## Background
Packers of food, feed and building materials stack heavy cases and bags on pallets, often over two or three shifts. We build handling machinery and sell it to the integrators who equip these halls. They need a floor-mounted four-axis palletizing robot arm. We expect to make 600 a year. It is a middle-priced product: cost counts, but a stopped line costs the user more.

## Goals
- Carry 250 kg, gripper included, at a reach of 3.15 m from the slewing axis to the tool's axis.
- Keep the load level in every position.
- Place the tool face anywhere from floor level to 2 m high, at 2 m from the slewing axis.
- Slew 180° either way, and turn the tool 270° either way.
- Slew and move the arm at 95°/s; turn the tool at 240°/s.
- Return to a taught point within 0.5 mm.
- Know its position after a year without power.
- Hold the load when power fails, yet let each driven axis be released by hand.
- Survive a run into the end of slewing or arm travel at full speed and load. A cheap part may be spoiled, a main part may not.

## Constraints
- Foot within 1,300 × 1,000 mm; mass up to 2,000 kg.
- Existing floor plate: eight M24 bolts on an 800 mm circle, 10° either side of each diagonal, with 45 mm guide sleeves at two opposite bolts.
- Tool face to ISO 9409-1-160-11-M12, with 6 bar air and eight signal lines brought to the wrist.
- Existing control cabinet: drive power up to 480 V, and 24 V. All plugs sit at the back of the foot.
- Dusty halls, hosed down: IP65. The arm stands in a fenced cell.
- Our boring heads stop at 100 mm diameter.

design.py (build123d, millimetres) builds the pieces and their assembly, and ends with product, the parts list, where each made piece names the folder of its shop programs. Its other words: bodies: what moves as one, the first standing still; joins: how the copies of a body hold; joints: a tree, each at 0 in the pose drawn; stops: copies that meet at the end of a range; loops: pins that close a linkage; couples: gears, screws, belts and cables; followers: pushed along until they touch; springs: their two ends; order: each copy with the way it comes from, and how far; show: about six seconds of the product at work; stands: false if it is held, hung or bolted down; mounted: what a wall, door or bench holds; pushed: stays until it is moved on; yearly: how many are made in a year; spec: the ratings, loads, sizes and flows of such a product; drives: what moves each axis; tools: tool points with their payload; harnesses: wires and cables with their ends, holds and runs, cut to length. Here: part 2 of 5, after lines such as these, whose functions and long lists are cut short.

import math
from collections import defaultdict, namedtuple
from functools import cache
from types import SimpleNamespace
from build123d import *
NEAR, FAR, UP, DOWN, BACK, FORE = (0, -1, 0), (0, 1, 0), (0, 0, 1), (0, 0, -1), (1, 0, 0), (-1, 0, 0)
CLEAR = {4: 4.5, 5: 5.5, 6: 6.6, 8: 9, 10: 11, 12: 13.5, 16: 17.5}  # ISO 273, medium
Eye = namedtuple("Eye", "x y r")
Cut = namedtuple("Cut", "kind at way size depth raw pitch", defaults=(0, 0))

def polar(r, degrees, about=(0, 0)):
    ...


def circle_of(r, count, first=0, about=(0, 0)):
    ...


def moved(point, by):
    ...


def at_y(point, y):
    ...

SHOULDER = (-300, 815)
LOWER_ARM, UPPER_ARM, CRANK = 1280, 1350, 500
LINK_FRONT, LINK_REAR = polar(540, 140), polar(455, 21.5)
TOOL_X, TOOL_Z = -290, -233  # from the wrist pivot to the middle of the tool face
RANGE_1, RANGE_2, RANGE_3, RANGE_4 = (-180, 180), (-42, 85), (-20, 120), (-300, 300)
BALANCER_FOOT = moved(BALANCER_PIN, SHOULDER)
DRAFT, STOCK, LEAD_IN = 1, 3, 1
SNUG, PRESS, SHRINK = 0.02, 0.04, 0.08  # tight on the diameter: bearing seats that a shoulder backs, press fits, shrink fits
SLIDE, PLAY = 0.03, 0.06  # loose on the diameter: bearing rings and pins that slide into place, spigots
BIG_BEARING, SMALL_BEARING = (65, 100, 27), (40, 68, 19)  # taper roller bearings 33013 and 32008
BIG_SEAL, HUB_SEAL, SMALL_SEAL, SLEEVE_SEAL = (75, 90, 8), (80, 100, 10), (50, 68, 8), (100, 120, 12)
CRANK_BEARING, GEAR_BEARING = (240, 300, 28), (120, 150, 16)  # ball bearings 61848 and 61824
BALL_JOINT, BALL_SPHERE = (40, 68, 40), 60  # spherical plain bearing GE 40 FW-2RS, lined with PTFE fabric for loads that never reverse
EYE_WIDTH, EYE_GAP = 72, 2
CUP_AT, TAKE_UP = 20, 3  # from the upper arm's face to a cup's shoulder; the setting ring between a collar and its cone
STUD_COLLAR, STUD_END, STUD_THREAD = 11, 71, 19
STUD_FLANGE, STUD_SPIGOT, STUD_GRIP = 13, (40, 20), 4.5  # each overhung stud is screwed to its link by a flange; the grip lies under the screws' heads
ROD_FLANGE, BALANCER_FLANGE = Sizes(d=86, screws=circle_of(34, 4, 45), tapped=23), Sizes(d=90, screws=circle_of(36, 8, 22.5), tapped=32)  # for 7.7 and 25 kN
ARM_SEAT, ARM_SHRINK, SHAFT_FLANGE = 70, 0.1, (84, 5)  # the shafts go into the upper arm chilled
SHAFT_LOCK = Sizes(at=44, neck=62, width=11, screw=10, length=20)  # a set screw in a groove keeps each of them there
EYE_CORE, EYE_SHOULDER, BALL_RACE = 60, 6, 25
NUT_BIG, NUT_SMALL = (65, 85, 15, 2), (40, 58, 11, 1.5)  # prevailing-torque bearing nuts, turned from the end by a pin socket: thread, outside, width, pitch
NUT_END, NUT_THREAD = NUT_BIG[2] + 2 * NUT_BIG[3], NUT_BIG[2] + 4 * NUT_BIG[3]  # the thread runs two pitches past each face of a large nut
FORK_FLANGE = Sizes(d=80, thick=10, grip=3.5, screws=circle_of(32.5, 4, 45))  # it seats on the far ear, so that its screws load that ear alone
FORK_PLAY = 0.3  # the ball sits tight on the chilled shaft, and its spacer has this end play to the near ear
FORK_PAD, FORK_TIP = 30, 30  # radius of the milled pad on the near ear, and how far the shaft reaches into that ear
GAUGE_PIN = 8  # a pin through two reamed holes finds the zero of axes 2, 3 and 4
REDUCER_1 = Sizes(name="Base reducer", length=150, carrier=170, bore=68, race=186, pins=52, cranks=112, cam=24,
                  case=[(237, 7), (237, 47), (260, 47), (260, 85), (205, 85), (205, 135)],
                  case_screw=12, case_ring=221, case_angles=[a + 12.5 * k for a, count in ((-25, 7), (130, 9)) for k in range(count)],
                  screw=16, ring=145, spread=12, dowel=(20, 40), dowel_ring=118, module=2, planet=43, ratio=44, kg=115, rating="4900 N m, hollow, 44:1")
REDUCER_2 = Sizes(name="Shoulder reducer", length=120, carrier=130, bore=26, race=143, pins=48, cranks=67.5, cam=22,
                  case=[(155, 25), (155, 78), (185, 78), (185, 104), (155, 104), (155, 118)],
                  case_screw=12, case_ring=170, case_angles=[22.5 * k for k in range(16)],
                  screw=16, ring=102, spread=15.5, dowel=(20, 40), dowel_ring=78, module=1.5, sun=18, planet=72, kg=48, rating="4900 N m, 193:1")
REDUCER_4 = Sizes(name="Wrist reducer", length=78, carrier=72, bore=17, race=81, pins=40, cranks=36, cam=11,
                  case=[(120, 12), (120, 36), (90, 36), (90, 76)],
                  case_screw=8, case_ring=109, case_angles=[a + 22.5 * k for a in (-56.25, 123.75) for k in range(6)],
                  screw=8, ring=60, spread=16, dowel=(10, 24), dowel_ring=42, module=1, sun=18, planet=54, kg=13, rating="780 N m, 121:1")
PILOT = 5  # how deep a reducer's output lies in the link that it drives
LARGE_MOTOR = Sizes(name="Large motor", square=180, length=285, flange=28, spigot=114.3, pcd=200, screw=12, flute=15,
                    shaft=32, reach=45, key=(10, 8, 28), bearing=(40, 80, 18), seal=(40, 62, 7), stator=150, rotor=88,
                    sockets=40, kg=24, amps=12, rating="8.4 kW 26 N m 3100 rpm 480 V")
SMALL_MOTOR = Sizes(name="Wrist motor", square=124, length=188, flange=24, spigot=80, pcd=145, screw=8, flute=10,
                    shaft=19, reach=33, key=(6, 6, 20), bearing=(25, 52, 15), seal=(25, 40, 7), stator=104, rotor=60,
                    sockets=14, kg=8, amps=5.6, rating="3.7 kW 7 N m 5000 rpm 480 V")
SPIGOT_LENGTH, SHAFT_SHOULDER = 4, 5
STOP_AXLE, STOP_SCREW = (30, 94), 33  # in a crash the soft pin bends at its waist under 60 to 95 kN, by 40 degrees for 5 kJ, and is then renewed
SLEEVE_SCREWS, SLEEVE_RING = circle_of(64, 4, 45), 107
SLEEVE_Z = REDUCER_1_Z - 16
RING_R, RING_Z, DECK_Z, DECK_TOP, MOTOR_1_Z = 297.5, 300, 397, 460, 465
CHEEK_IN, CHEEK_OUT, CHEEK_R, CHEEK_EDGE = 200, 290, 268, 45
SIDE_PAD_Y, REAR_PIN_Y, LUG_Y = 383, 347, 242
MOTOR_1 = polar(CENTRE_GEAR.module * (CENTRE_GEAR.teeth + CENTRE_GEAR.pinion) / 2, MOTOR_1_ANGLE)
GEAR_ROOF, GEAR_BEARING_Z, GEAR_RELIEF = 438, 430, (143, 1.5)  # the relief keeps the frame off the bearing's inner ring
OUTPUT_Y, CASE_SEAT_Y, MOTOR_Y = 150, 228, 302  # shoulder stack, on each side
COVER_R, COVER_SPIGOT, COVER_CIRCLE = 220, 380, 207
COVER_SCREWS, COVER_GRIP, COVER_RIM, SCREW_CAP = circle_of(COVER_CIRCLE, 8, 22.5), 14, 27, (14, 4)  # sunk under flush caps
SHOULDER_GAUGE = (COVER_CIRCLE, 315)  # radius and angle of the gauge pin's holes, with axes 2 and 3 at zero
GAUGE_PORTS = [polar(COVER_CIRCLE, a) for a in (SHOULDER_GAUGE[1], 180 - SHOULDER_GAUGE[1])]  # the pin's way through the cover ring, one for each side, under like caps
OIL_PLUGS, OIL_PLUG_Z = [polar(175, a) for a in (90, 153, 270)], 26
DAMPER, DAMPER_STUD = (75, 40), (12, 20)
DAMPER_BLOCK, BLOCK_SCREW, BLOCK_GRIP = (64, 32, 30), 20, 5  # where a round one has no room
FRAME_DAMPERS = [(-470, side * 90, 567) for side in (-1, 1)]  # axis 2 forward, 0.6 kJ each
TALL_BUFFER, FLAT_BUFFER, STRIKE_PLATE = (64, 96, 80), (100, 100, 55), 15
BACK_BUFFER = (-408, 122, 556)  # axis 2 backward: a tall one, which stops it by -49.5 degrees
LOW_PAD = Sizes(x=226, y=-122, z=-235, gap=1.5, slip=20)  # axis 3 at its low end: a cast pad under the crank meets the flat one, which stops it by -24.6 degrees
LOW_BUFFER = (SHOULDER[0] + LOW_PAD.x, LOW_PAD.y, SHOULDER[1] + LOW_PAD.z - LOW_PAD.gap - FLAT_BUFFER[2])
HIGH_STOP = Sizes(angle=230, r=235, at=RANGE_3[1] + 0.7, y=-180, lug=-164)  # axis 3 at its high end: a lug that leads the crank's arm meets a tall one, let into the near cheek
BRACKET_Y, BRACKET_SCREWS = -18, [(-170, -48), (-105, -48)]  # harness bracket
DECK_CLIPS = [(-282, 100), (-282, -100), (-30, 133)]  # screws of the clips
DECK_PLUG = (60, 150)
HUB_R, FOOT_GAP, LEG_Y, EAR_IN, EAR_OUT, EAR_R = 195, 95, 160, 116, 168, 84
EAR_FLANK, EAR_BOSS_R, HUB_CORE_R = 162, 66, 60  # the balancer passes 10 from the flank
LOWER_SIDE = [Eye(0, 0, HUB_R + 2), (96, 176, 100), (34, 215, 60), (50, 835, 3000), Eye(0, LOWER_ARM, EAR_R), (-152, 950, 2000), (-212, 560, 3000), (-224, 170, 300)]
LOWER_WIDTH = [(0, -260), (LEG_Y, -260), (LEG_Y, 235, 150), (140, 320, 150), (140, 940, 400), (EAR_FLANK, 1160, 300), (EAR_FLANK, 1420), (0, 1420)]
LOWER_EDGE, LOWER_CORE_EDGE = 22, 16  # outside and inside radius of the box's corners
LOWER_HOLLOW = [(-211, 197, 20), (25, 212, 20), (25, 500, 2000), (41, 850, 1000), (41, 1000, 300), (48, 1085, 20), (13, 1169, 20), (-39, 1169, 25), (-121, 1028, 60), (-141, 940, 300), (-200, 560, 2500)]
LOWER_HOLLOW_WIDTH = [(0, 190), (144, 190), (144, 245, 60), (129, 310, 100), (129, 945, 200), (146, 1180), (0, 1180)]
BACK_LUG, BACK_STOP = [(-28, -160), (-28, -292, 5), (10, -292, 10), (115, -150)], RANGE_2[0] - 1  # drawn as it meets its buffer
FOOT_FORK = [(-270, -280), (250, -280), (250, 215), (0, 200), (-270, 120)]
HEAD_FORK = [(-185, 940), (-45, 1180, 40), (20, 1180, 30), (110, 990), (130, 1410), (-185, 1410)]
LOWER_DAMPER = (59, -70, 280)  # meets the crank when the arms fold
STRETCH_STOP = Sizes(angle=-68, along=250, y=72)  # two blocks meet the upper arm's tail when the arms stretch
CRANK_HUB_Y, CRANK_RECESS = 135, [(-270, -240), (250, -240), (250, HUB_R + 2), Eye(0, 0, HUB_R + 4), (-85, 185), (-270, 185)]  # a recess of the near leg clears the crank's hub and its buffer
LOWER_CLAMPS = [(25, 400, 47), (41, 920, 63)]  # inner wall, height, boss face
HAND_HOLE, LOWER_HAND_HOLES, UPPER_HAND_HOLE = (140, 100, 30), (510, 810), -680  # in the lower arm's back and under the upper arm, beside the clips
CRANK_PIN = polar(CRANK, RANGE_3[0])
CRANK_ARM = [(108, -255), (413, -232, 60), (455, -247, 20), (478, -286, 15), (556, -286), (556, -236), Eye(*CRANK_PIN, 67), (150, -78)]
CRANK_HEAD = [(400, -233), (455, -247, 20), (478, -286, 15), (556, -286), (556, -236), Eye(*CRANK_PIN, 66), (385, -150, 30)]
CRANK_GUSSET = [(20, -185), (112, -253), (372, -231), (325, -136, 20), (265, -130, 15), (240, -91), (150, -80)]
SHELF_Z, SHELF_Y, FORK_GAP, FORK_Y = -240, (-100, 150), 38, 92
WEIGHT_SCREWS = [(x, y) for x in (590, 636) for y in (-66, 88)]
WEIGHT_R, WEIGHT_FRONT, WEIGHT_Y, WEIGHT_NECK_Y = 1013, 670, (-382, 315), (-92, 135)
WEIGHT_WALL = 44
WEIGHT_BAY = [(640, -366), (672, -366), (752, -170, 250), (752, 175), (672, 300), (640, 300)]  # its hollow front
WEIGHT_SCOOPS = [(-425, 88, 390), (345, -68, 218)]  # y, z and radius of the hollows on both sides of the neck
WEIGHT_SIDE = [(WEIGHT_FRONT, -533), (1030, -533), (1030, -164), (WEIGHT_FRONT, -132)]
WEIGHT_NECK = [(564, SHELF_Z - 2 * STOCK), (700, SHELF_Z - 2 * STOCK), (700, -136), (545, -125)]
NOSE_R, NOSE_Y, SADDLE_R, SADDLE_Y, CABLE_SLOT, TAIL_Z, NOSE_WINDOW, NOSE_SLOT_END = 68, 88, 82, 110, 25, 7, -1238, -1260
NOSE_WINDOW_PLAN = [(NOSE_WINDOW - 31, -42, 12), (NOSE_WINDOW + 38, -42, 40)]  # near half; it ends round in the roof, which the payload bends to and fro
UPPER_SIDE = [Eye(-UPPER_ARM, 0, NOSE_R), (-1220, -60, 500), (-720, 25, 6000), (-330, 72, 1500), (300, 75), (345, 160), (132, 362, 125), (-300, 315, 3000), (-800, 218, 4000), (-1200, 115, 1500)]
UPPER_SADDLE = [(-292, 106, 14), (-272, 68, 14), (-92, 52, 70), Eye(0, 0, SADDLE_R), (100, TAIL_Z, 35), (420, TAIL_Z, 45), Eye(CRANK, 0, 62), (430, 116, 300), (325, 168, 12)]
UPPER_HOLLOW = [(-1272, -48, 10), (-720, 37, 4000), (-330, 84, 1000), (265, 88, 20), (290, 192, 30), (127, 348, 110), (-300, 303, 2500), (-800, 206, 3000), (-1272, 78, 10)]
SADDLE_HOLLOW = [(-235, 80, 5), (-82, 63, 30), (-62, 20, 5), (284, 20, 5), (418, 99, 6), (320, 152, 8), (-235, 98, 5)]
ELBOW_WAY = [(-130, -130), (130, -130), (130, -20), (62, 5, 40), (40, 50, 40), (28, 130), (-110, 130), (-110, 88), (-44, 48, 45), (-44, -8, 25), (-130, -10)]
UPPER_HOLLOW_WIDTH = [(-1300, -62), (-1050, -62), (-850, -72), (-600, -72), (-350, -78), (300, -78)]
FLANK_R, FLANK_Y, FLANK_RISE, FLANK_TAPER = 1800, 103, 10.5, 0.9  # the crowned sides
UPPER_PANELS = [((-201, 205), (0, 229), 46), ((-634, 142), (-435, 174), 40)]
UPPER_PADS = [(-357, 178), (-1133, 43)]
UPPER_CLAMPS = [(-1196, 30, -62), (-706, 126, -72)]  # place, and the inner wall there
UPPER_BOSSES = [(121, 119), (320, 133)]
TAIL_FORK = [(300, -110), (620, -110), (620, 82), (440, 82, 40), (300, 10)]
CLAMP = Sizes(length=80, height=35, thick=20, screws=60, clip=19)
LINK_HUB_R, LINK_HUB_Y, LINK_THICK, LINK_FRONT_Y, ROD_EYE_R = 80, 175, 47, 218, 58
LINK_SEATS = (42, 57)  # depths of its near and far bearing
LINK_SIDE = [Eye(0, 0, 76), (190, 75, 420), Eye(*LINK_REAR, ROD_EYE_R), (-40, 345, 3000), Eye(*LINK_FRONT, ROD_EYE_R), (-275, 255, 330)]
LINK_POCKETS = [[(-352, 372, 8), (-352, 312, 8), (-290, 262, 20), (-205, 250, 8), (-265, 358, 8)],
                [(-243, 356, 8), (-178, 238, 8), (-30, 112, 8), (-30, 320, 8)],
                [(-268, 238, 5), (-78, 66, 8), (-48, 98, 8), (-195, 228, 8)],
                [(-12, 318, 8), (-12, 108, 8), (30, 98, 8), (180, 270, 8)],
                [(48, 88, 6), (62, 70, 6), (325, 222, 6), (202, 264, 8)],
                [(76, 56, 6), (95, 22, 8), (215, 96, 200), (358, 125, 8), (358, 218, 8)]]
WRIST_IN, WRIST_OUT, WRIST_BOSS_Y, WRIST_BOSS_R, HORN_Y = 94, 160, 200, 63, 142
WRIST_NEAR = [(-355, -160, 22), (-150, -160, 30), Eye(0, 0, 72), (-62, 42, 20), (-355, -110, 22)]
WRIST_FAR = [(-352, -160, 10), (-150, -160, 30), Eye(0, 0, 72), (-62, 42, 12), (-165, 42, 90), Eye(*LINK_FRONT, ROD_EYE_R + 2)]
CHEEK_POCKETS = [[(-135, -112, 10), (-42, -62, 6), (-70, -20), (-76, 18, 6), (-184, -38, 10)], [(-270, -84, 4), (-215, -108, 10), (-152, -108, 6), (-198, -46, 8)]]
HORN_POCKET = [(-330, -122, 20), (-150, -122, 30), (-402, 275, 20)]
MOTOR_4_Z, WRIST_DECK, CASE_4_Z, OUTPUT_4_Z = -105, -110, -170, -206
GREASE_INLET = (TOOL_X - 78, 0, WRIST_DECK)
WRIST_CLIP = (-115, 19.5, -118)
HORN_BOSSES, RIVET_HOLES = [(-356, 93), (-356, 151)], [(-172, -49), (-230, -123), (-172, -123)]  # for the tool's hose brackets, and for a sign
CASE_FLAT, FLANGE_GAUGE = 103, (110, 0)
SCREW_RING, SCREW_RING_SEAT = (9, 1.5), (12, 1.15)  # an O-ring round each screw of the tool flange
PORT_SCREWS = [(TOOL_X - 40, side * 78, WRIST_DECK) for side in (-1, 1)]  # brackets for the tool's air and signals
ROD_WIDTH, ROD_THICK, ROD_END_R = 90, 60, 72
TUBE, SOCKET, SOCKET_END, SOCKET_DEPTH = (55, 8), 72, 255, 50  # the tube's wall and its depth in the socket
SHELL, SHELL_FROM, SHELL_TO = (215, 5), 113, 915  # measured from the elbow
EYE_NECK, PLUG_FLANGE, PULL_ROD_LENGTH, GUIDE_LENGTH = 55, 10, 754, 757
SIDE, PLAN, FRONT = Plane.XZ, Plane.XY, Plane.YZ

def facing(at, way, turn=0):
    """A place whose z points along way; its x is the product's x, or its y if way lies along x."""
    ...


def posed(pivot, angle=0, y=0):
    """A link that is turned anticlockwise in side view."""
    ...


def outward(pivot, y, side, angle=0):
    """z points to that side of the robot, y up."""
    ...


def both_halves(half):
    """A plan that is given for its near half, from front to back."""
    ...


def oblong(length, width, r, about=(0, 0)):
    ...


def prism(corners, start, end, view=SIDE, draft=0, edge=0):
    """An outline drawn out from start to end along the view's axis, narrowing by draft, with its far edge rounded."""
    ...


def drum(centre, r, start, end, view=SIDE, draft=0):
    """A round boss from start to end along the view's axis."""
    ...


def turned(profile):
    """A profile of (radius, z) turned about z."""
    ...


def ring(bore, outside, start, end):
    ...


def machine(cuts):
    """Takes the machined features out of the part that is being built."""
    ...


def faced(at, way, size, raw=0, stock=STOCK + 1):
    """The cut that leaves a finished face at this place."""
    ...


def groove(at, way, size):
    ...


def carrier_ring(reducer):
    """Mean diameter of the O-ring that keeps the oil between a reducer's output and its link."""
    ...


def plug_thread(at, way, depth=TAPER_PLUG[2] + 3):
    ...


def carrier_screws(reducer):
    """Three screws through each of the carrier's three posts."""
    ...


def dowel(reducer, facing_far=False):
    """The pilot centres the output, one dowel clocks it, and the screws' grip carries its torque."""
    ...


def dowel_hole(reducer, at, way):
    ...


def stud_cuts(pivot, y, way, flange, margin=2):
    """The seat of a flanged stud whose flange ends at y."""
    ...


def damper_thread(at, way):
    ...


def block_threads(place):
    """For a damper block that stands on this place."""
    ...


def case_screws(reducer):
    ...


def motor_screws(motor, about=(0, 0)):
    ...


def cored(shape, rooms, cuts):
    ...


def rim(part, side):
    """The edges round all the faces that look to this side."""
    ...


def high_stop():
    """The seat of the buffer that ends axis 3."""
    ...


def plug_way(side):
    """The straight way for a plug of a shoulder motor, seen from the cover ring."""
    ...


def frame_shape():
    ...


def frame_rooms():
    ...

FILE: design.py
def frame_cuts():
    cuts = [faced((0, 0, RING_Z), DOWN, 526, 404), Cut("seat", (0, 0, RING_Z), DOWN, 2 * REDUCER_1.case[-1][0], 52, 404),
            faced((0, 0, GEAR_BEARING_Z), DOWN, 182, 104), Cut("seat", (0, 0, GEAR_BEARING_Z), DOWN, GEAR_BEARING[1] + SLIDE, GEAR_BEARING[2] + 0.5, 104),
            Cut("recess", (0, 0, GEAR_BEARING_Z + GEAR_BEARING[2] + 0.5), DOWN, *GEAR_RELIEF, 104),
            faced((0, 0, MOTOR_1_Z), UP, 160, 104), Cut("seat", (0, 0, MOTOR_1_Z), UP, SLEEVE_SEAL[1], SLEEVE_SEAL[2] + 1, 104),
            faced((*MOTOR_1, MOTOR_1_Z), UP, (190, 190, 10), 60), Cut("seat", (*MOTOR_1, MOTOR_1_Z), UP, LARGE_MOTOR.spigot, 6, 106)]
    cuts += [Cut("thread", (*p, MOTOR_1_Z), UP, 12, 20) for p in motor_screws(LARGE_MOTOR, MOTOR_1)]
    cuts += [Cut("thread", (*p, DECK_TOP), UP, 6, 13) for p in BRACKET_SCREWS + DECK_CLIPS] + [Cut("thread", (*DECK_PLUG, DECK_TOP), UP, 20, 25, pitch=1.5)]
    for p in FRAME_DAMPERS:
        cuts += [faced(p, UP, DAMPER[0] + 4), damper_thread(p, UP)]
    cuts.append(faced(LOW_BUFFER, UP, (FLAT_BUFFER[0] + 6, FLAT_BUFFER[1] + 4, 8)))
    cuts += [cut for place in (Pos(LOW_BUFFER), facing(BACK_BUFFER, BACK, 90), high_stop()) for cut in block_threads(place)]
    for p in case_screws(REDUCER_1):
        cuts += [Cut("recess", (*p, DECK_TOP), UP, 20, 20), Cut("hole", (*p, RING_Z), DOWN, CLEAR[12], 142)]
    for side, way in ((1, FAR), (-1, NEAR)):
        cuts += [faced(at_y(SHOULDER, side * CHEEK_OUT), way, 2 * COVER_R + 4, 374),
                 Cut("seat", at_y(SHOULDER, side * CHEEK_OUT), way, COVER_SPIGOT, 24, 374), Cut("recess", at_y(SHOULDER, side * (CHEEK_OUT - 24)), way, COVER_SPIGOT - 2, CHEEK_OUT - CASE_SEAT_Y - 27.5, 374),
                 faced(at_y(SHOULDER, side * CASE_SEAT_Y), way, COVER_SPIGOT - 2, 304),
                 Cut("seat", at_y(SHOULDER, side * CASE_SEAT_Y), way, 2 * REDUCER_2.case[0][0], CASE_SEAT_Y - CHEEK_IN + 1, 304)]
        cuts += [Cut("thread", at_y(moved(p, SHOULDER), side * CASE_SEAT_Y), way, 12, 32) for p in case_screws(REDUCER_2)]
        cuts += [Cut("thread", at_y(moved(p, SHOULDER), side * CHEEK_OUT), way, 8, 19) for p in COVER_SCREWS]
        cuts.append(Cut("reamed", at_y(polar(*SHOULDER_GAUGE, SHOULDER), side * CHEEK_OUT), way, GAUGE_PIN, CHEEK_OUT - CHEEK_IN + 1))
        cuts.append(Cut("hole", (-340, side * 245, DECK_Z), DOWN, 10, 16))  # drains the cheek
        cuts += [cut for x in (-130, 130) for cut in (Cut("recess", (x, side * SIDE_PAD_Y, 422), way, 30, 2), Cut("thread", (x, side * (SIDE_PAD_Y - 2), 422), way, 20, 28))]
        cuts.append(Cut("thread", (-28, side * 296, 623), way, 12, 12))
    cuts += stud_cuts(moved(LINK_REAR, SHOULDER), REAR_PIN_Y, FAR, ROD_FLANGE, 14) + stud_cuts(BALANCER_FOOT, -LUG_Y, NEAR, BALANCER_FLANGE, 14)
    cuts += [Cut("thread", (*polar(RING_R, a), 333), (*polar(1, a), 0), 12, 27) for a in range(0, 360, 15) if a != 90]  # for extra stop blocks
    return cuts


@cache
def make_frame():
    return cored(frame_shape(), frame_rooms(), frame_cuts())


def cover_ring_shape():
    """z runs outward from the cheek's face."""
    seat = MOTOR_Y - CHEEK_OUT + STOCK
    return turned([(0, -13), (80, -13), (84, -21.5), (134, -21.5), (136, -25), (193, -25), (194, -STOCK), (COVER_R, -STOCK), (COVER_R - 0.5, 26, 3), (197, 28), (165, 42, 120), (133, 47, 3), (126, seat), (0, seat)])


def cover_ring_rooms():
    """Pockets in its back, and two ways for the motor's plugs and cables, outside the oil room."""
    pockets = [ring(316, 360, -45, 18) & prism([(0, 0), *[polar(400, a + (b - a) * k / 3) for k in range(4)]], -50, 50, PLAN) for a, b in ((-62, 80), (100, 143), (163, 242))]
    return pockets + [plug_way(side) for side in (1, -1)] + [drum((0, 0), 54, -50, 52, PLAN)]


def cover_ring_cuts():
    seat, back = MOTOR_Y - CHEEK_OUT, OUTPUT_Y + REDUCER_2.case[-1][1] - CHEEK_OUT + 0.2
    cuts = [faced((0, 0, seat), UP, 250, 108), Cut("seat", (0, 0, seat), UP, LARGE_MOTOR.spigot, 32, 108), faced((0, 0, back + 3.3), DOWN, 272, 156, 7),
            faced((0, 0, back), DOWN, 396, 266), Cut("spigot", (0, 0, back), DOWN, COVER_SPIGOT - PLAY, -back, 2 * COVER_R + 4)]
    cuts += [Cut("thread", (*p, seat), UP, 12, 20) for p in motor_screws(LARGE_MOTOR)]
    for p in COVER_SCREWS + GAUGE_PORTS:
        cuts += [Cut("recess", (*p, COVER_RIM + 1), UP, SCREW_CAP[0], COVER_RIM + 1 - COVER_GRIP), Cut("hole", (*p, COVER_GRIP), UP, CLEAR[8], COVER_GRIP + STOCK + 1)]
    for p in OIL_PLUGS:
        cuts += [faced((*p, OIL_PLUG_Z), UP, 42, stock=19), Cut("thread", (*p, OIL_PLUG_Z), UP, 20, 18, pitch=1.5)]
        mouth, end = Vector(*p).normalized() * 121 + Vector(0, 0, -24), Vector(*p, 6)
        cuts.append(Cut("hole", tuple(mouth), tuple((mouth - end).normalized()), 8, 60))  # oil way to the reducer
    return cuts


@cache
def make_cover_ring():
    return cored(cover_ring_shape(), cover_ring_rooms(), cover_ring_cuts())


def stretch_stop(side):
    """The seat of a block on the lower arm's back."""
    seat = polar(DAMPER_BLOCK[2] - TAIL_Z, STRETCH_STOP.angle - 90, polar(STRETCH_STOP.along, STRETCH_STOP.angle, (0, LOWER_ARM)))
    return facing(at_y(seat, side * STRETCH_STOP.y), at_y(polar(1, STRETCH_STOP.angle + 90), 0), 90)


def lower_arm_shape():
    with BuildPart() as arm:
        add(prism(LOWER_SIDE, 0, 200, draft=DRAFT))
        add(prism(LOWER_WIDTH, -300, 300, FRONT), mode=Mode.INTERSECT)
        fillet(rim(arm, 1), LOWER_EDGE)
        add(drum((0, LOWER_ARM), EAR_BOSS_R, EAR_FLANK - 12, EAR_OUT + STOCK, draft=3))
        seat = stretch_stop(1).position
        high, low = (polar(side * (DAMPER_BLOCK[1] / 2 + 2), STRETCH_STOP.angle, (seat.X, seat.Z)) for side in (-1, 1))
        add(prism([high, (56, high[1]), (54, low[1] - 40), low], 0, STRETCH_STOP.y + DAMPER_BLOCK[0] / 2 + 2))
        mirror(about=SIDE)
        add(drum((0, 0), HUB_R - 3, 130, CHEEK_IN - 5, draft=DRAFT))
        add(Rot(0, BACK_STOP, 0) * prism(BACK_LUG, FOOT_GAP, OUTPUT_Y, draft=DRAFT))
        add(drum(LOWER_DAMPER[1:], DAMPER[0] / 2 + 1, 28, LOWER_DAMPER[0] + STOCK, FRONT))
        for _, z, face in LOWER_CLAMPS:
            add(prism([Eye(-CLAMP.screws / 2, z, 16), Eye(CLAMP.screws / 2, z, 16)], face - 15, face + STOCK, FRONT))
    return arm.part


def lower_arm_rooms():
    with BuildPart() as room:
        add(prism(LOWER_HOLLOW, 0, 150) & prism(LOWER_HOLLOW_WIDTH, -300, 300, FRONT))
        fillet(rim(room, 1), LOWER_CORE_EDGE)
        mirror(about=SIDE)
        add([prism(oblong(170, 120, 25, (-70, 0)), 130, 260, PLAN), prism(oblong(120, 70, 20, (-20, 0)), 1060, 1200, PLAN)])  # the harness passes here
        add(facing((0, FOOT_GAP, 0), FAR) * ring(256, 350, -5, 38))
        add(drum((0, 0), HUB_CORE_R, FOOT_GAP - 5, FOOT_GAP + 34))
        add([prism(oblong(HAND_HOLE[1], HAND_HOLE[0], HAND_HOLE[2], (0, z)), 10, 90, FRONT) for z in LOWER_HAND_HOLES])
        add(prism(FOOT_FORK, -FOOT_GAP, FOOT_GAP))
        add(prism(HEAD_FORK, -150, 150) & prism([(-EAR_IN, 975, 90), (EAR_IN, 975, 90), (EAR_IN, 1420), (-EAR_IN, 1420)], -300, 300, FRONT))
        add(drum((0, 0), CRANK_BEARING[1] / 2 - 8, -90, -140))
        add(prism(CRANK_RECESS, 5 - CRANK_HUB_Y, -200))
        add(drum((0, LOWER_ARM), BIG_SEAL[1] / 2 - STOCK, -210, 210))
    return [room.part, drum((0, 0), 160, OUTPUT_Y + PILOT + STOCK, 240)]


def ear_cuts(pivot, face, arm, way, tight):
    """The seats of a taper roller bearing and its seal, in an ear beside the upper arm."""
    core, outside = BIG_SEAL[1] - 2 * STOCK, at_y(pivot, way[1] * face)
    return [faced(outside, way, 138, core), Cut("seat", outside, way, BIG_BEARING[1] - tight, face - arm - CUP_AT, core), Cut("seat", at_y(pivot, way[1] * (arm + CUP_AT)), way, BIG_SEAL[1], 15, core)]


def lower_arm_cuts():
    cuts = [faced((0, OUTPUT_Y + PILOT, 0), FAR, 316), Cut("seat", (0, OUTPUT_Y + PILOT, 0), FAR, 2 * REDUCER_2.carrier, PILOT), Cut("recess", (0, OUTPUT_Y, 0), FAR, 36, 8),
            groove((0, OUTPUT_Y, 0), FAR, carrier_ring(REDUCER_2)),
            faced((0, -127, 0), NEAR, 340, 284), Cut("seat", (0, -127, 0), NEAR, CRANK_BEARING[1] - SNUG, CRANK_BEARING[2], 284)]
    cuts += [Cut("thread", at_y(p, OUTPUT_Y), FAR, 16, 32) for p in carrier_screws(REDUCER_2)] + [dowel_hole(REDUCER_2, at_y(dowel(REDUCER_2, facing_far=True), OUTPUT_Y), FAR)]
    cuts.append(Cut("reamed", at_y(polar(*SHOULDER_GAUGE), OUTPUT_Y), FAR, GAUGE_PIN, OUTPUT_Y - FOOT_GAP + 1))
    for side, way in ((1, FAR), (-1, NEAR)):
        cuts += ear_cuts((0, LOWER_ARM), EAR_OUT, SADDLE_Y, way, PRESS) + block_threads(stretch_stop(side))
    cuts += [faced(LOWER_DAMPER, BACK, DAMPER[0] + 6), damper_thread(LOWER_DAMPER, BACK)]
    for wall, z, face in LOWER_CLAMPS:
        cuts += [faced((face, 0, z), BACK, (100, 40, 10)), *[Cut("hole", (face, side * CLAMP.screws / 2, z), BACK, CLEAR[8], face - wall + 1) for side in (1, -1)]]
    return cuts


@cache
def make_lower_arm():
    return cored(lower_arm_shape(), lower_arm_rooms(), lower_arm_cuts())


def crank_shape():
    with BuildPart() as crank:
        add(prism(CRANK_ARM, -FORK_GAP, SHELF_Y[0], draft=DRAFT))
        add(prism(CRANK_HEAD, -FORK_GAP, FORK_Y + STOCK, draft=DRAFT))
        shelf = [(490, -285.5), (664, -285.5), (664, SHELF_Z + 2 * STOCK), (490, SHELF_Z + 2 * STOCK)]
        add([prism(shelf, -FORK_GAP, y, draft=DRAFT) for y in SHELF_Y])
        add(prism(CRANK_GUSSET, -90, -195, draft=DRAFT) & prism([(0, -195), (235, -195, 60), (290, -125, 120), (385, -92), (385, -80), (0, -80)], -300, 0, PLAN)
            & facing((0, 0, 0), NEAR, 90) * turned([(0, 80), (450, 80), (450, 100), (374, 104), (336, 144), (284, 196), (0, 196)]))  # clears the motor of axis 1
        add(drum((0, 0), HUB_R + 36, -CRANK_HUB_Y, 0), mode=Mode.SUBTRACT)  # the lower arm's near leg swings here
        add(drum((0, 0), HUB_R, -CRANK_HUB_Y, -195, draft=DRAFT))
        add(drum((0, 0), CRANK_BEARING[0] / 2 + 8, -CRANK_HUB_Y, -99 + STOCK))
        add(drum(CRANK_PIN, 55, -90, -104, draft=3))
        tip = HIGH_STOP.r + TALL_BUFFER[0] / 2 - 4
        add(posed((0, 0), RANGE_3[0] + HIGH_STOP.angle - HIGH_STOP.at) * prism([(150, -100), (tip + 4.5, -37, 6), (tip, 0, 3), (170, 0)], HIGH_STOP.lug, -195, draft=DRAFT))
        pad = oblong(FLAT_BUFFER[0] + LOW_PAD.slip + 12, FLAT_BUFFER[1] + 12, 12, (LOW_PAD.x + LOW_PAD.slip / 2, LOW_PAD.y))
        add(prism(pad, LOW_PAD.z - 30, LOW_PAD.z, PLAN), mode=Mode.SUBTRACT)
    return crank.part


def fork_room(corners, pin):
    """The gap for the parallel rod, with stock on the near ear's pad."""
    return prism(corners, -FORK_GAP - STOCK, FORK_GAP + STOCK) - drum(pin, FORK_PAD, -FORK_GAP - 2 * STOCK, STOCK - FORK_GAP)


def crank_rooms():
    cup = facing((0, 0, 0), NEAR) * turned([(0, OUTPUT_Y + PILOT + STOCK), (158, OUTPUT_Y + PILOT + STOCK, 3), (158, 240), (0, 240)])
    x, z = CRANK_PIN
    fork = fork_room([(x - 150, z + 20), (x - 70, z - 78, 60), (x + 50, z - 78, 30), (x + 100, z - 45), (x + 100, z + 110), (x - 150, z + 110)], CRANK_PIN)
    pocket = prism([(153, -219, 8), (392, -212, 10), (385, -124, 10), (232, -108, 8), (196, -175)], -20, -80) + prism([(164, -212, 6), (241, -212, 10), (262, -150, 10), (228, -124, 6), (200, -175)], -70, -130)
    return [cup, fork, pocket, drum((0, 0), HUB_CORE_R, -130, -60)]


def fork_cuts(pin, open_side):
    """For a stepped shaft of the parallel rod: through the far ear and blind in the near one, whose pad is milled from the open side."""
    seat, cutter = FORK_Y - FORK_FLANGE.thick, 22
    return [Cut("flat", (pin[0], cutter / 2 - FORK_GAP, pin[1] + open_side[2] * (FORK_PAD + 1)), open_side, (2 * FORK_PAD + cutter, cutter, 10), 2 * FORK_PAD + 2),
            Cut("recess", at_y(pin, FORK_Y + 8), FAR, FORK_FLANGE.d + 1, FORK_Y + 8 - seat), Cut("seat", at_y(pin, seat), FAR, SMALL_SEAL[0], seat - FORK_GAP),
            Cut("reamed", at_y(pin, -FORK_GAP), FAR, BALL_JOINT[0], FORK_TIP + 3), *[Cut("thread", at_y(moved(p, pin), seat), FAR, 6, 19) for p in FORK_FLANGE.screws]]


def crank_cuts():
    """The bearing's spigot is 1 longer than the bearing, to take up the tolerances between the two reducers."""
    cuts = [faced((0, -OUTPUT_Y - PILOT, 0), NEAR, 308), Cut("seat", (0, -OUTPUT_Y - PILOT, 0), NEAR, 2 * REDUCER_2.carrier, PILOT), Cut("recess", (0, -OUTPUT_Y, 0), NEAR, 36, 8),
            groove((0, -OUTPUT_Y, 0), NEAR, carrier_ring(REDUCER_2)),
            faced((0, -99, 0), FAR, 260, 2 * (HUB_CORE_R - STOCK)), Cut("spigot", (0, -99, 0), FAR, CRANK_BEARING[0] + PRESS, CRANK_BEARING[2] + 1, 262), faced((616, 25, SHELF_Z), UP, (112, 276, 10), stock=7)]
    cuts += [Cut("thread", at_y(p, -OUTPUT_Y), NEAR, 16, 32) for p in carrier_screws(REDUCER_2)] + [dowel_hole(REDUCER_2, at_y(dowel(REDUCER_2), -OUTPUT_Y), NEAR)]
    cuts.append(Cut("reamed", at_y(polar(SHOULDER_GAUGE[0], SHOULDER_GAUGE[1] + RANGE_3[0]), -195), NEAR, GAUGE_PIN, 196 - CRANK_HUB_Y))
    for p in WEIGHT_SCREWS:
        cuts += [Cut("recess", (*p, SHELF_Z - 46), DOWN, 26, 19), Cut("hole", (*p, SHELF_Z), UP, CLEAR[16], 30)]
    return cuts + fork_cuts(CRANK_PIN, UP)


@cache
def make_crank():
    return cored(crank_shape(), crank_rooms(), crank_cuts())


def weight_back(wall=0):
    """All that lies inside the counterweight's back, which is round about the shoulder and about axis 1."""
    with BuildPart() as inside:
        with BuildSketch(Plane.XY.rotated((0, -90, 0))):
            with BuildLine():
                back = CenterArc((-SHOULDER[0], 0), WEIGHT_R + SHOULDER[0] - wall, -40, 80)
                Polyline(back @ 1, (0, (back @ 1).Y), (0, (back @ 0).Y), back @ 0)
            make_face()
        revolve(axis=Axis.Y, revolution_arc=180)
    return inside.part


def weight_scoops(wall=0):
    return [Pos(WEIGHT_FRONT, y, z) * Rot(0, -9, 0) * drum((0, 0), r + wall, -450, 450, FRONT) for y, z, r in WEIGHT_SCOOPS]


def counterweight_shape():
    with BuildPart() as neck:
        add([prism(WEIGHT_NECK, 0, y, draft=DRAFT) for y in WEIGHT_NECK_Y])
        fillet([max(rim(neck, side), key=lambda e: e.center().Z) for side in (1, -1)], 12)
    with BuildPart() as weight:
        add([prism(WEIGHT_SIDE, 0, y, draft=DRAFT) for y in WEIGHT_Y])
        add(weight_back(), mode=Mode.INTERSECT)
        add(weight_scoops(), mode=Mode.SUBTRACT)
        scoops = weight.faces().filter_by(GeomType.CYLINDER)
        flanks = [f for f in weight.faces().filter_by(GeomType.PLANE) if abs(f.normal_at().Y) > 0.9]
        fillet([e for f in scoops for e in f.edges() if e.center().X > WEIGHT_FRONT + 40] + [f.edges().sort_by(Axis.X)[-1] for f in flanks], 16)
        add(neck.part)
    return weight.part


def counterweight_rooms():
    channel = prism([(-36, -225, 10), (36, -225, 10), (36, -70), (-36, -70)], 490, 1070, FRONT)  # the parallel rod dips in here
    bay = prism(WEIGHT_BAY, -600, -280, PLAN)
    with BuildPart() as hollow:  # open below
        add(prism([(715, -580), (1000, -580), (1000, -210), (715, -185)], -340, 275) & weight_back(WEIGHT_WALL))
        add([*weight_scoops(WEIGHT_WALL - 8), prism(oblong(152, 200, 30, (0, -170)), 600, 1100, FRONT), Pos(20, 0, 18) * bay], mode=Mode.SUBTRACT)
        add([bay - weight_scoops(24), prism([(585, -188, 10), (722, -188), (722, -258), (776, -258), (776, -300), (810, -300), (810, -174, 10), (585, -154, 10)], 72, 104)])
    return [channel, *hollow.solids()]


def counterweight_cuts():
    return [faced((611, 22, SHELF_Z), DOWN, (112, 254, 10), stock=7), *[Cut("thread", (*p, SHELF_Z), DOWN, 16, 36) for p in WEIGHT_SCREWS]]


@cache
def make_counterweight():
    return cored(counterweight_shape(), counterweight_rooms(), counterweight_cuts())


def parallel_rod_shape():
    with BuildPart() as rod:
        add(prism(oblong(ROD_WIDTH, LOWER_ARM, 0, (0, LOWER_ARM / 2)), 0, ROD_THICK / 2, draft=2, edge=5))
        add(prism(oblong(58, LOWER_ARM - 190, 12, (0, LOWER_ARM / 2)), ROD_THICK / 2, 5, draft=20), mode=Mode.SUBTRACT)
        for z in (0, LOWER_ARM):
            add(drum((0, z), ROD_END_R, 0, EYE_WIDTH / 2 + STOCK, draft=2))
        mirror(about=SIDE)
    return rod.part


def ball_eye_cuts(z, outside):
    """An eye for a spherical bearing, which goes in from the near side, and for a seal on the far side."""
    near, far = (0, -EYE_WIDTH / 2, z), (0, EYE_WIDTH / 2, z)
    return [faced(near, NEAR, outside, EYE_CORE), faced(far, FAR, outside, EYE_CORE),
            Cut("seat", near, NEAR, BALL_JOINT[1] - PRESS, (EYE_WIDTH + BALL_RACE) / 2, EYE_CORE), Cut("seat", far, FAR, SMALL_SEAL[1], SMALL_SEAL[2] + 1, EYE_CORE)]


def eye_core(z=0):
    return drum((0, z), EYE_CORE / 2, -EYE_WIDTH, EYE_WIDTH)


def parallel_rod_cuts():
    return [cut for z in (0, LOWER_ARM) for cut in ball_eye_cuts(z, 2 * ROD_END_R + 6)]


@cache
def make_parallel_rod():
    return cored(parallel_rod_shape(), [eye_core(), eye_core(LOWER_ARM)], parallel_rod_cuts())


def flank(proud=0):
    """All that lies inside the upper arm's crowned far side."""
    along = Pos(0, FLANK_Y, 235) * Rot(0, -FLANK_RISE, 0) * Rot(0, 0, FLANK_TAPER)
    return along * Pos(0, -FLANK_R, 0) * Rot(180, 0, 0) * drum((0, 0), FLANK_R + proud, -1600, 500, FRONT)


def clamp_screws(x, z):
    return [polar(side * CLAMP.screws / 2, 90 + FLANK_RISE, (x, z)) for side in (1, -1)]


def saddle():
    """The far half of the elbow's hub and the tapering tail, with its edge rounded all the way."""
    with BuildPart() as solid:
        add(prism(UPPER_SADDLE, 0, 120, draft=DRAFT) & prism([(-400, -10), (580, -10), (580, FORK_Y - 4), (280, SADDLE_Y, 100), (-400, SADDLE_Y)], -100, 200, PLAN))
        fillet(rim(solid, 1), 8)
    return solid.part

def upper_arm_shape():
    with BuildPart() as arm:
        add(prism(UPPER_SIDE, 0, 130, draft=2) & flank())
        fillet(max(arm.faces(), key=lambda f: f.center().Y).edges(), 22)
        for a, b, r in UPPER_PANELS:
            add(prism([Eye(*a, r + 4), Eye(*b, r + 4)], 110, 80, draft=30) - flank(-5), mode=Mode.SUBTRACT)
        for p in UPPER_PADS:
            add(prism([Eye(*polar(side * 22, 95, p), 19) for side in (1, -1)], 60, 110, draft=2) & flank(2))
        add(prism([polar(29, a + 8, (66, 298)) for a in (25, 155, 205, 335)], 70, 110, draft=2) & flank(2))
        add(saddle())
        add(prism([(340, 100), (446, 100), (440, 155), (340, 153)], 0, 25, draft=2))  # stop lug
        add(drum((0, 0), 62, 100, SADDLE_Y + STOCK, draft=DRAFT))
        add(drum((-UPPER_ARM, 0), 58, 40, NOSE_Y + STOCK, draft=DRAFT))
        add(prism([Eye(-UPPER_ARM, 0, 48), Eye(-1255, 14, 36)], 40, NOSE_Y + 2, draft=2, edge=3))
        mirror(about=SIDE)
        for x, z, wall in UPPER_CLAMPS:
            add([drum(p, 17, wall - 5, wall - 25 - STOCK, draft=3) for p in clamp_screws(x, z)])
        add([drum(p, 17, -95, -SADDLE_Y - 5, draft=3) for p in UPPER_BOSSES])
    return arm.part


def upper_arm_rooms():
    with BuildPart() as room:
        add(prism(UPPER_HOLLOW, -100, 100) & prism(both_halves(UPPER_HOLLOW_WIDTH), -100, 400, PLAN))
        add(prism(ELBOW_WAY, -CABLE_SLOT, CABLE_SLOT))  # the harness crosses both pivots on their axes
        add(prism(oblong(200, 280, 0, (NOSE_SLOT_END - 100, 10)), -CABLE_SLOT, CABLE_SLOT))
        add(drum((NOSE_SLOT_END, 0), CABLE_SLOT, -130, 0, PLAN))  # the slot ends round in the floor, which the payload twists to and fro
        add([prism(both_halves(NOSE_WINDOW_PLAN), 20, 150, PLAN), prism(oblong(*HAND_HOLE, (UPPER_HAND_HOLE, 0)), -20, 80, PLAN)])
        add(prism(SADDLE_HOLLOW, -86, 86) - drum((0, 0), SADDLE_R, -90, 90))
        add([drum((x, 0), ARM_SEAT / 2 - STOCK, -y - 25, y + 25) for x, y in ((0, SADDLE_Y), (-UPPER_ARM, NOSE_Y))])
    return [room.part, fork_room(TAIL_FORK, (CRANK, 0))]


def upper_arm_cuts():
    cuts = []
    for side, way in ((1, FAR), (-1, NEAR)):
        for x, y in ((0, SADDLE_Y), (-UPPER_ARM, NOSE_Y)):
            cuts += [faced((x, side * y, 0), way, 130, 64), Cut("seat", (x, side * y, 0), way, ARM_SEAT, y - CABLE_SLOT + 1, 64)]
            at, r = (x, side * (y - SHAFT_LOCK.at)), NOSE_R if x else SADDLE_R
            cuts += [Cut("hole", (*at, -r), DOWN, CLEAR[SHAFT_LOCK.screw], r - 55), Cut("thread", (*at, -55), DOWN, SHAFT_LOCK.screw, 24)]
    for x, z, wall in UPPER_CLAMPS:
        for p in clamp_screws(x, z):
            cuts += [faced(at_y(p, wall - 25), NEAR, 38), Cut("hole", at_y(p, wall - 25), NEAR, CLEAR[8], 26)]
    return cuts + [Cut("thread", at_y(p, -SADDLE_Y - 5), NEAR, 12, 20) for p in UPPER_BOSSES] + fork_cuts((CRANK, 0), DOWN)


@cache
def make_upper_arm():
    return cored(upper_arm_shape(), upper_arm_rooms(), upper_arm_cuts())


def link_inside(depth):
    """All that lies deeper than this under the link's cranked outer face."""
    front, rear = LINK_FRONT_Y + 50 - depth, REAR_PIN_Y - STOCK - depth
    return prism([(-520, 100), (520, 100), (520, rear), (75, rear, 200), (-165, front, 200), (-520, front)], -120, 450, PLAN)


def link_shape():
    with BuildPart() as link:
        add(prism(LINK_SIDE, LINK_FRONT_Y, 360, draft=DRAFT) & link_inside(0))
        chamfer(rim(link, 1), 6)
        add(link_inside(LINK_THICK), mode=Mode.SUBTRACT)
        for pocket in LINK_POCKETS:
            add(prism(pocket, 200, 350) & link_inside(12), mode=Mode.SUBTRACT)
        add([drum((0, 0), LINK_HUB_R + 1, LINK_FRONT_Y, y, draft=DRAFT) for y in (LINK_HUB_Y - STOCK, REAR_PIN_Y + STOCK)])
    return link.part


def link_cuts():
    cuts, core = stud_cuts(LINK_FRONT, LINK_FRONT_Y, NEAR, ROD_FLANGE) + stud_cuts(LINK_REAR, REAR_PIN_Y, FAR, ROD_FLANGE), BIG_BEARING[1] - 4 * STOCK
    for y, way, depth in zip((LINK_HUB_Y, REAR_PIN_Y), (NEAR, FAR), LINK_SEATS):
        cuts += [faced((0, y, 0), way, 168, core), Cut("seat", (0, y, 0), way, BIG_BEARING[1] - SHRINK, depth, core)]
    return cuts


def link_rooms():
    return [drum((0, 0), BIG_BEARING[1] / 2 - 2 * STOCK, 130, 390)]


@cache
def make_link():
    return cored(link_shape(), link_rooms(), link_cuts())


def wrist_cheek(corners, side):
    with BuildPart() as solid:
        add(prism(corners, side * WRIST_IN, side * 170, draft=DRAFT))
        add(prism([(-500, -105), (-70, -WRIST_OUT, 60), (90, -WRIST_OUT), (90, WRIST_OUT), (-70, WRIST_OUT), (-300, 146, 900), (-500, 128)], -200, 450, PLAN), mode=Mode.INTERSECT)
        fillet(rim(solid, side), 7)
    return solid.part


def wrist_housing_shape():
    with BuildPart() as wrist:
        add([wrist_cheek(WRIST_NEAR, -1), wrist_cheek(WRIST_FAR, 1)])
        add(prism([(TOOL_X, -159), (-150, -159, 30), (-95, -130), (-95, -118), (-160, -118), (-175, -135), (TOOL_X, -135)], -WRIST_IN - 5, WRIST_IN + 5))
        with Locations((TOOL_X, 0, 0)):
            add(turned([(0, CASE_4_Z - STOCK), (120, CASE_4_Z - STOCK), (120, -142), (127, -140), (127, -133), (101, -130), (100, WRIST_DECK), (0, WRIST_DECK)]))
            add(prism(oblong(SMALL_MOTOR.square, SMALL_MOTOR.square, 10), WRIST_DECK, MOTOR_4_Z + STOCK, PLAN))
        for side in (1, -1):
            add(outward((0, 0), 0, side) * turned([(0, 150), (WRIST_BOSS_R + 1, 150), (WRIST_BOSS_R, WRIST_BOSS_Y - 6), (WRIST_BOSS_R - 4.5, WRIST_BOSS_Y + STOCK), (0, WRIST_BOSS_Y + STOCK)]))
        add(prism(HORN_POCKET, 170, WRIST_IN + 12, draft=3) - drum((TOOL_X, 0), 128, -200, -128, PLAN), mode=Mode.SUBTRACT)
        add([drum(p, 13, WRIST_IN + 5, WRIST_IN - 6, draft=3) for p in HORN_BOSSES])
        add(prism([Eye(-448, 298, 10), Eye(-418, 298, 10)], WRIST_IN + 5, WRIST_IN - 2))
    return wrist.part


def wrist_housing_rooms():
    pockets = [prism(CHEEK_POCKETS[0], -WRIST_OUT + 18, -WRIST_IN + 4), prism(CHEEK_POCKETS[0], WRIST_IN - 4, WRIST_OUT - 18), prism(CHEEK_POCKETS[1], -WRIST_OUT + 40, -WRIST_IN)]
    return [*pockets, drum((0, 0), BIG_SEAL[1] / 2 - STOCK, -230, 230), drum((TOOL_X, 0), REDUCER_4.case[-1][0] - STOCK, -210, -130, PLAN)]


def wrist_housing_cuts():
    under, over, spigot = (TOOL_X, 0, CASE_4_Z), (TOOL_X, 0, MOTOR_4_Z), 2 * REDUCER_4.case[-1][0]
    cuts = [*stud_cuts(LINK_FRONT, HORN_Y, FAR, ROD_FLANGE),
            faced(under, DOWN, 246, spigot - 2 * STOCK), Cut("seat", under, DOWN, spigot, 43),
            faced(over, UP, (130, 130, 10)), Cut("seat", over, UP, SMALL_MOTOR.spigot, 26), plug_thread(GREASE_INLET, UP, 21)]
    cuts += [Cut("thread", (p[0] + TOOL_X, p[1], CASE_4_Z), DOWN, 8, 19) for p in case_screws(REDUCER_4)]
    cuts += [Cut("thread", (*p, MOTOR_4_Z), UP, 8, 13) for p in motor_screws(SMALL_MOTOR, (TOOL_X, 0))]
    cuts += [cut for way in (FAR, NEAR) for cut in ear_cuts((0, 0), WRIST_BOSS_Y, NOSE_Y, way, SHRINK)]
    cuts += [Cut("thread", at_y(p, WRIST_IN - 6), NEAR, 10, 10) for p in HORN_BOSSES] + [Cut("hole", (x, -WRIST_OUT - (x + 70) / 8, z), NEAR, 4, 7) for x, z in RIVET_HOLES]
    return cuts + [Cut("thread", WRIST_CLIP, UP, 6, 13)] + [Cut("thread", p, UP, 6, 11) for p in PORT_SCREWS]


@cache
def make_wrist_housing():
    return cored(wrist_housing_shape(), wrist_housing_rooms(), wrist_housing_cuts())


def rod_eye_shape():
    """The tube leaves along x."""
    with BuildPart() as eye:
        add(drum((0, 0), SOCKET / 2, 40, SOCKET_END + STOCK, FRONT))
        flat = prism([(0, 22), (135, 22, 30), (175, 40), (0, 40)], -50, 50, PLAN)
        add([flat, flat.mirror(SIDE)], mode=Mode.SUBTRACT)
        for side in (1, -1):
            add(prism([Eye(0, 0, ROD_EYE_R - 1), (62, -37, 40), (130, -37), (130, 37), (62, 37, 40)], 0, side * 23, draft=3))
            add(drum((0, 0), ROD_EYE_R, 0, side * 28, draft=2))
            add(drum((0, 0), 47, side * 28, side * (EYE_WIDTH / 2 + STOCK), draft=3))
    return eye.part


def rod_eye_cuts():
    """The stud comes in from the near side."""
    near, far, mouth, first = (0, -EYE_WIDTH / 2, 0), (0, EYE_WIDTH / 2, 0), (SOCKET_END, 0, 0), STUD_COLLAR + SMALL_BEARING[2] - EYE_GAP
    return [faced(near, NEAR, 100, EYE_CORE), faced(far, FAR, 100, EYE_CORE), faced(mouth, BACK, SOCKET + 6, 48), Cut("recess", mouth, BACK, TUBE[0] + 0.2, SOCKET_DEPTH, 48),
            Cut("seat", near, NEAR, SMALL_BEARING[1] - PRESS, first, EYE_CORE), Cut("seat", far, FAR, SMALL_BEARING[1] - PRESS, EYE_WIDTH - first - EYE_SHOULDER, EYE_CORE)]


def rod_eye_rooms():
    return [eye_core(), facing((0, 0, 0), BACK) * turned([(0, 140), (13, 140, 6), (24, 175), (24, SOCKET_END + 40), (0, SOCKET_END + 40)])]


@cache
def make_rod_eye():
    return cored(rod_eye_shape(), rod_eye_rooms(), rod_eye_cuts())


def shell_eye_shape():
    """The balancer hangs from this eye; the shell lies toward -z."""
    foot = -SHELL_FROM - 3 - STOCK
    with BuildPart() as eye:
        add(prism([(-62, foot), (62, foot), Eye(0, 20, 62)], 0, 24, draft=2, edge=3))
        add(drum((0, 0), 48, 20, EYE_WIDTH / 2 + STOCK, draft=3))
        mirror(about=SIDE)
    return eye.part


def shell_eye_cuts():
    return ball_eye_cuts(0, 102) + [faced((0, 0, -SHELL_FROM), DOWN, (146, 70, 10), stock=7)]


@cache
def make_shell_eye():
    return cored(shell_eye_shape(), [eye_core()], shell_eye_cuts())


def pull_eye_shape():
    """The eye of the pull rod, which lies toward +z."""
    with BuildPart() as eye:
        add(prism([(*polar(54, 22.5 + 45 * k), 30) for k in range(8)], 0, 30, draft=2))
        add(drum((0, 0), 45, 28, EYE_WIDTH / 2 + STOCK, draft=3))
        add(drum((0, 0), 28, 40, 90, PLAN) & prism(oblong(70, 2 * (EYE_NECK + 22 + STOCK), 0), 0, 30, draft=2))
        mirror(about=SIDE)
    return eye.part


def pull_eye_cuts():
    tip = (0, 0, EYE_NECK + 22)
    return ball_eye_cuts(0, 96) + [faced(tip, UP, 62), Cut("spigot", tip, UP, 40 - PLAY, 22, 62), Cut("thread", tip, UP, 20, 26)]


@cache
def make_pull_eye():
    return cored(pull_eye_shape(), [eye_core()], pull_eye_cuts())


# ======== Turned pieces: diameters as (diameter, from, to) along z, outside and inside
Round = namedtuple("Round", "outside inside cuts thread teeth", defaults=((), (), None, None))
Teeth = namedtuple("Teeth", "module count start end")
BACKLASH = 0.03  # in modules, on each wheel


def contour(steps, inward):
    """The (radius, z) points along a row of diameters, with the corners that stand proud chamfered."""
    points, proud = [], -1 if inward else 1
    for k, (d, start, end) in enumerate(steps):
        for z, way, other in ((start, 1, steps[k - 1] if k else None), (end, -1, steps[k + 1] if k + 1 < len(steps) else None)):
            rise = proud * (d - other[0]) / 2 if other else 5
            sunk = other and 0 < steps.index(other) < len(steps) - 1 and proud * (steps[steps.index(other) - way][0] - other[0]) > 0 and not inward
            edge = 0.5 if d > 25 * inward and rise > 1 and not sunk else 0
            points += [(d / 2 - proud * edge, z), (d / 2, z + way * edge)][::way] if edge else [(d / 2, z + way * (0 < rise < 0.1))]
    return points


def gear_outline(module, count):
    """Involute teeth of 20 degrees, with one tooth on the x axis."""
    pitch, angle = module * count / 2, math.radians(20)
    base, tip, root = pitch * math.cos(angle), pitch + module, pitch - 1.25 * module

    def half(r):
        roll = math.acos(min(base / r, 1))
        return math.degrees((math.pi / 2 - BACKLASH) / count + math.tan(angle) - angle - math.tan(roll) + roll)

    radii = [max(base, root), (max(base, root) + tip) / 2, tip]
    edges = []
    for k in range(count):
        at = 360 * k / count
        for side in (-1, 1):
            edges.append(Edge.make_three_point_arc(*[polar(r, at + side * half(r)) for r in radii]))
            if base > root:
                edges.append(Edge.make_line(polar(root, at + side * half(base)), polar(base, at + side * half(base))))
        edges.append(Edge.make_three_point_arc(*[polar(tip, at + side * half(tip)) for side in (-1, 0, 1)]))
        edges.append(Edge.make_line(polar(root, at + half(root)), polar(root, at + 360 / count - half(root))))
    face = Face(Wire(edges))
    return face if face.normal_at().Z > 0 else -face


def lathed(piece):
    inside = piece.inside or [(0, piece.outside[0][1], piece.outside[-1][2])]
    with BuildPart() as part:
        with BuildSketch(Plane.XZ):
            Polygon(*contour(piece.outside, False), *contour(inside, True)[::-1], align=None)
        revolve(axis=Axis.Z)
        if piece.teeth:
            module, count, start, end = piece.teeth
            with BuildSketch(Plane.XY.offset(start)):
                Circle(module * (count / 2 + 2))
                add(gear_outline(module, count), mode=Mode.SUBTRACT)
            extrude(amount=end - start, mode=Mode.SUBTRACT)
        machine(piece.cuts)
    return part.part


def journal(d, start, end, threaded):
    """A seat on which a bearing slides, and the thread for its lock nut."""
    return [(d - SLIDE, start, end - threaded), (d - 2 * SLIDE, end - threaded, end)]


def arm_seat(half_width, collar):
    """The end of a shaft that is shrunk into the upper arm, with the groove for its set screw, its flange, and the collar for its seal."""
    start, end = (side * SHAFT_LOCK.width / 2 - SHAFT_LOCK.at for side in (-1, 1))
    seat, (flange, thick) = ARM_SEAT + ARM_SHRINK, SHAFT_FLANGE
    return [(seat, CABLE_SLOT + 3 - half_width, start), (SHAFT_LOCK.neck, start, end), (seat, end, 0), (flange, 0, thick), (BIG_SEAL[0], thick, collar)]


def sunk_holes(points, d, face, grip, thick, way=UP):
    """Counterbored holes through a flange."""
    return [cut for p in points for cut in (Cut("recess", (*p, face), way, 1.5 * d + 2, thick - grip), Cut("hole", (*p, face - way[2] * (thick - grip)), way, CLEAR[d], grip + 1))]


def flanged_stud(flange):
    """z = 0 is the flange's outer face."""
    return Round([(STUD_SPIGOT[0] - SLIDE, -STUD_FLANGE - STUD_SPIGOT[1], -STUD_FLANGE), (flange.d, -STUD_FLANGE, 0), (SMALL_SEAL[0], 0, STUD_COLLAR), *journal(SMALL, STUD_COLLAR, STUD_END, STUD_THREAD)],
                 cuts=sunk_holes(flange.screws, 8, 0, STUD_GRIP, STUD_FLANGE), thread=(SMALL, NUT_SMALL[3], STUD_END, STUD_END - STUD_THREAD))


# Pivot shafts: z = 0 is the face of the link that carries them
# The link shaft's collar locates the elbow. Each nut clamps its cones solid against a setting ring or spacer, which is picked in steps of 0.02 for the preload.
SMALL, BIG = SMALL_BEARING[0], BIG_BEARING[0]
HUB_AT = LINK_HUB_Y + LINK_SEATS[0] - BIG_BEARING[2] - SADDLE_Y  # where the link's first bearing, or the near lock nut, begins
HUB_END = REAR_PIN_Y - LINK_SEATS[1] + BIG_BEARING[2] - SADDLE_Y
SPACER, EYE_AT = HUB_AT - CUP_AT - BIG_BEARING[2], LUG_Y - SADDLE_Y
ROD_STUD, BALANCER_STUD = flanged_stud(ROD_FLANGE), flanged_stud(BALANCER_FLANGE)
LINK_END, ELBOW_END, WRIST_END = HUB_END + NUT_END, HUB_AT + NUT_END, CUP_AT + BIG_BEARING[2] + NUT_END
LINK_SHAFT = Round([*arm_seat(SADDLE_Y, CUP_AT), *journal(BIG, CUP_AT, LINK_END, NUT_THREAD)], thread=(BIG, NUT_BIG[3], LINK_END, LINK_END - NUT_THREAD))
BALANCER_SHAFT = Round([*arm_seat(SADDLE_Y, CUP_AT - TAKE_UP), *journal(BIG, CUP_AT - TAKE_UP, ELBOW_END, NUT_THREAD), (60, ELBOW_END, EYE_AT),
                        (SMALL_SEAL[0], EYE_AT, EYE_AT + STUD_COLLAR), *journal(SMALL, EYE_AT + STUD_COLLAR, EYE_AT + STUD_END, STUD_THREAD)],
                       thread=(BIG, NUT_BIG[3], ELBOW_END, ELBOW_END - NUT_THREAD, SMALL, NUT_SMALL[3], EYE_AT + STUD_END, EYE_AT + STUD_END - STUD_THREAD))
WRIST_SHAFT = Round([*arm_seat(NOSE_Y, CUP_AT - TAKE_UP), *journal(BIG, CUP_AT - TAKE_UP, WRIST_END, NUT_THREAD)], thread=(BIG, NUT_BIG[3], WRIST_END, WRIST_END - NUT_THREAD))
FORK_SHOULDER, FORK_BALL_END = FORK_Y - BALL_JOINT[2] / 2, FORK_Y + BALL_JOINT[2] / 2
FORK_SHAFT = Round([(FORK_FLANGE.d, 0, FORK_FLANGE.thick), (SMALL_SEAL[0] - SLIDE, FORK_FLANGE.thick, FORK_SHOULDER), (SMALL + SNUG, FORK_SHOULDER, FORK_BALL_END),
                    (SMALL - SLIDE, FORK_BALL_END, FORK_Y + FORK_GAP + FORK_TIP)],
                   cuts=[*sunk_holes(FORK_FLANGE.screws, 6, 0, FORK_FLANGE.grip, FORK_FLANGE.thick, DOWN), Cut("thread", (0, 0, 0), DOWN, 12, 24)])  # the thread takes a puller
ELBOW_SPACER = Round([(HUB_SEAL[0], 0, SPACER)], [(BIG + PLAY, 0, SPACER)])
LINK_SPACER_LENGTH = HUB_END - HUB_AT - 2 * BIG_BEARING[2]
SETTING_RING, LINK_SPACER = (Round([(74, 0, h)], [(BIG + 2 * PLAY, 0, h)]) for h in (TAKE_UP, LINK_SPACER_LENGTH))
FORK_SPACER_LENGTH, EYE_SPACER_LENGTH = FORK_GAP - BALL_JOINT[2] / 2 - FORK_PLAY, EYE_GAP + (EYE_WIDTH - BALL_JOINT[2]) / 2 - STUD_COLLAR
FORK_SPACER, EYE_SPACER = (Round([(SMALL_SEAL[0], 0, h)], [(SMALL + 2 * PLAY, 0, h)]) for h in (FORK_SPACER_LENGTH, EYE_SPACER_LENGTH))

SLEEVE_LENGTH = MOTOR_1_Z + 5 - SLEEVE_Z
CABLE_SLEEVE = Round([(150 - PLAY, 0, 8), (SLEEVE_SEAL[0], 8, SLEEVE_LENGTH)], [(92, 0, SLEEVE_LENGTH)], [Cut("hole", (*p, 0), DOWN, CLEAR[6], 9) for p in SLEEVE_SCREWS])
AXLE_SEAT = 10  # of the screws' heads, above its axis
STOP_PIN_AXLE = Round([(STOP_AXLE[0] - PLAY, -STOP_AXLE[1] / 2, STOP_AXLE[1] / 2)], cuts=[c for z in (-STOP_SCREW, STOP_SCREW) for c in (Cut("recess", (0, 15, z), FAR, 24, 15 - AXLE_SEAT), Cut("hole", (0, AXLE_SEAT, z), FAR, CLEAR[12], 26))])
ZERO_CONE = [(0, -28), (9.5, -28), (10 + PRESS / 2, -27), (10 + PRESS / 2, 0), (28, 0), (28, 8), (11, 96), (11, 105), (10, 106), (0, 106)]

# Tool face to ISO 9409-1-160-11-M12: recess 100 H7, dowel hole 12 H7
FLANGE_SEAT = OUTPUT_4_Z - TOOL_Z
TOOL_FLANGE = Round([(200, 0, 4), (193, 4, 18), (202, 18, 24), (240, 24, 28), (166, 28, FLANGE_SEAT + PILOT)],
                    [(100, 0, 8), (0, 8, FLANGE_SEAT - 6), (30, FLANGE_SEAT - 6, FLANGE_SEAT), (2 * REDUCER_4.carrier, FLANGE_SEAT, FLANGE_SEAT + PILOT)],
                    [*[c for p in carrier_screws(REDUCER_4) for c in (Cut("recess", (*p, 0), DOWN, 15, 10), Cut("hole", (*p, 10), DOWN, CLEAR[8], FLANGE_SEAT - 9), Cut("recess", (*p, FLANGE_SEAT), UP, *SCREW_RING_SEAT))],
                     dowel_hole(REDUCER_4, (*dowel(REDUCER_4), FLANGE_SEAT), UP), Cut("reamed", (*FLANGE_GAUGE, 28), UP, GAUGE_PIN, 6),
                     *[Cut("thread", (*p, 0), DOWN, 12, 16) for p in circle_of(80, 12, 180)[1:]], Cut("reamed", (-80, 0, 0), DOWN, 12, 14), Cut("flat", (0, -115, 0), DOWN, (180, 40, 10), 29),
                     *[Cut("thread", (*polar(96.5, a), 11), way, 6, 5) for a, way in ((90, FAR), (180, FORE))],
                     plug_thread((0, 0, 8), DOWN, 17), groove((0, 0, FLANGE_SEAT), UP, carrier_ring(REDUCER_4))])


def pinion(motor, length, hub, teeth):
    """On the motor's shaft, with a key and an axial screw."""
    bore, screw, tip = motor.reach - SHAFT_SHOULDER + 1, pinion_screw(motor), teeth.module * (teeth.count + 2)
    shank = [(tip - 5 * teeth.module, teeth.end, teeth.end + 14), (tip, teeth.end + 14, -bore - 9), (hub, -bore - 9, 0)] if tip < hub else [(hub, teeth.end, 0)]
    sunk = 10 * (tip > hub)
    return Round([(tip, -length, teeth.end), *shank], [(24, -length, sunk - length)] * bool(sunk) + [(CLEAR[screw], sunk - length, -bore), (motor.shaft + 0.02, -bore, 0)], teeth=teeth)


def pinion_screw(motor):
    return 8 if motor is LARGE_MOTOR else 5
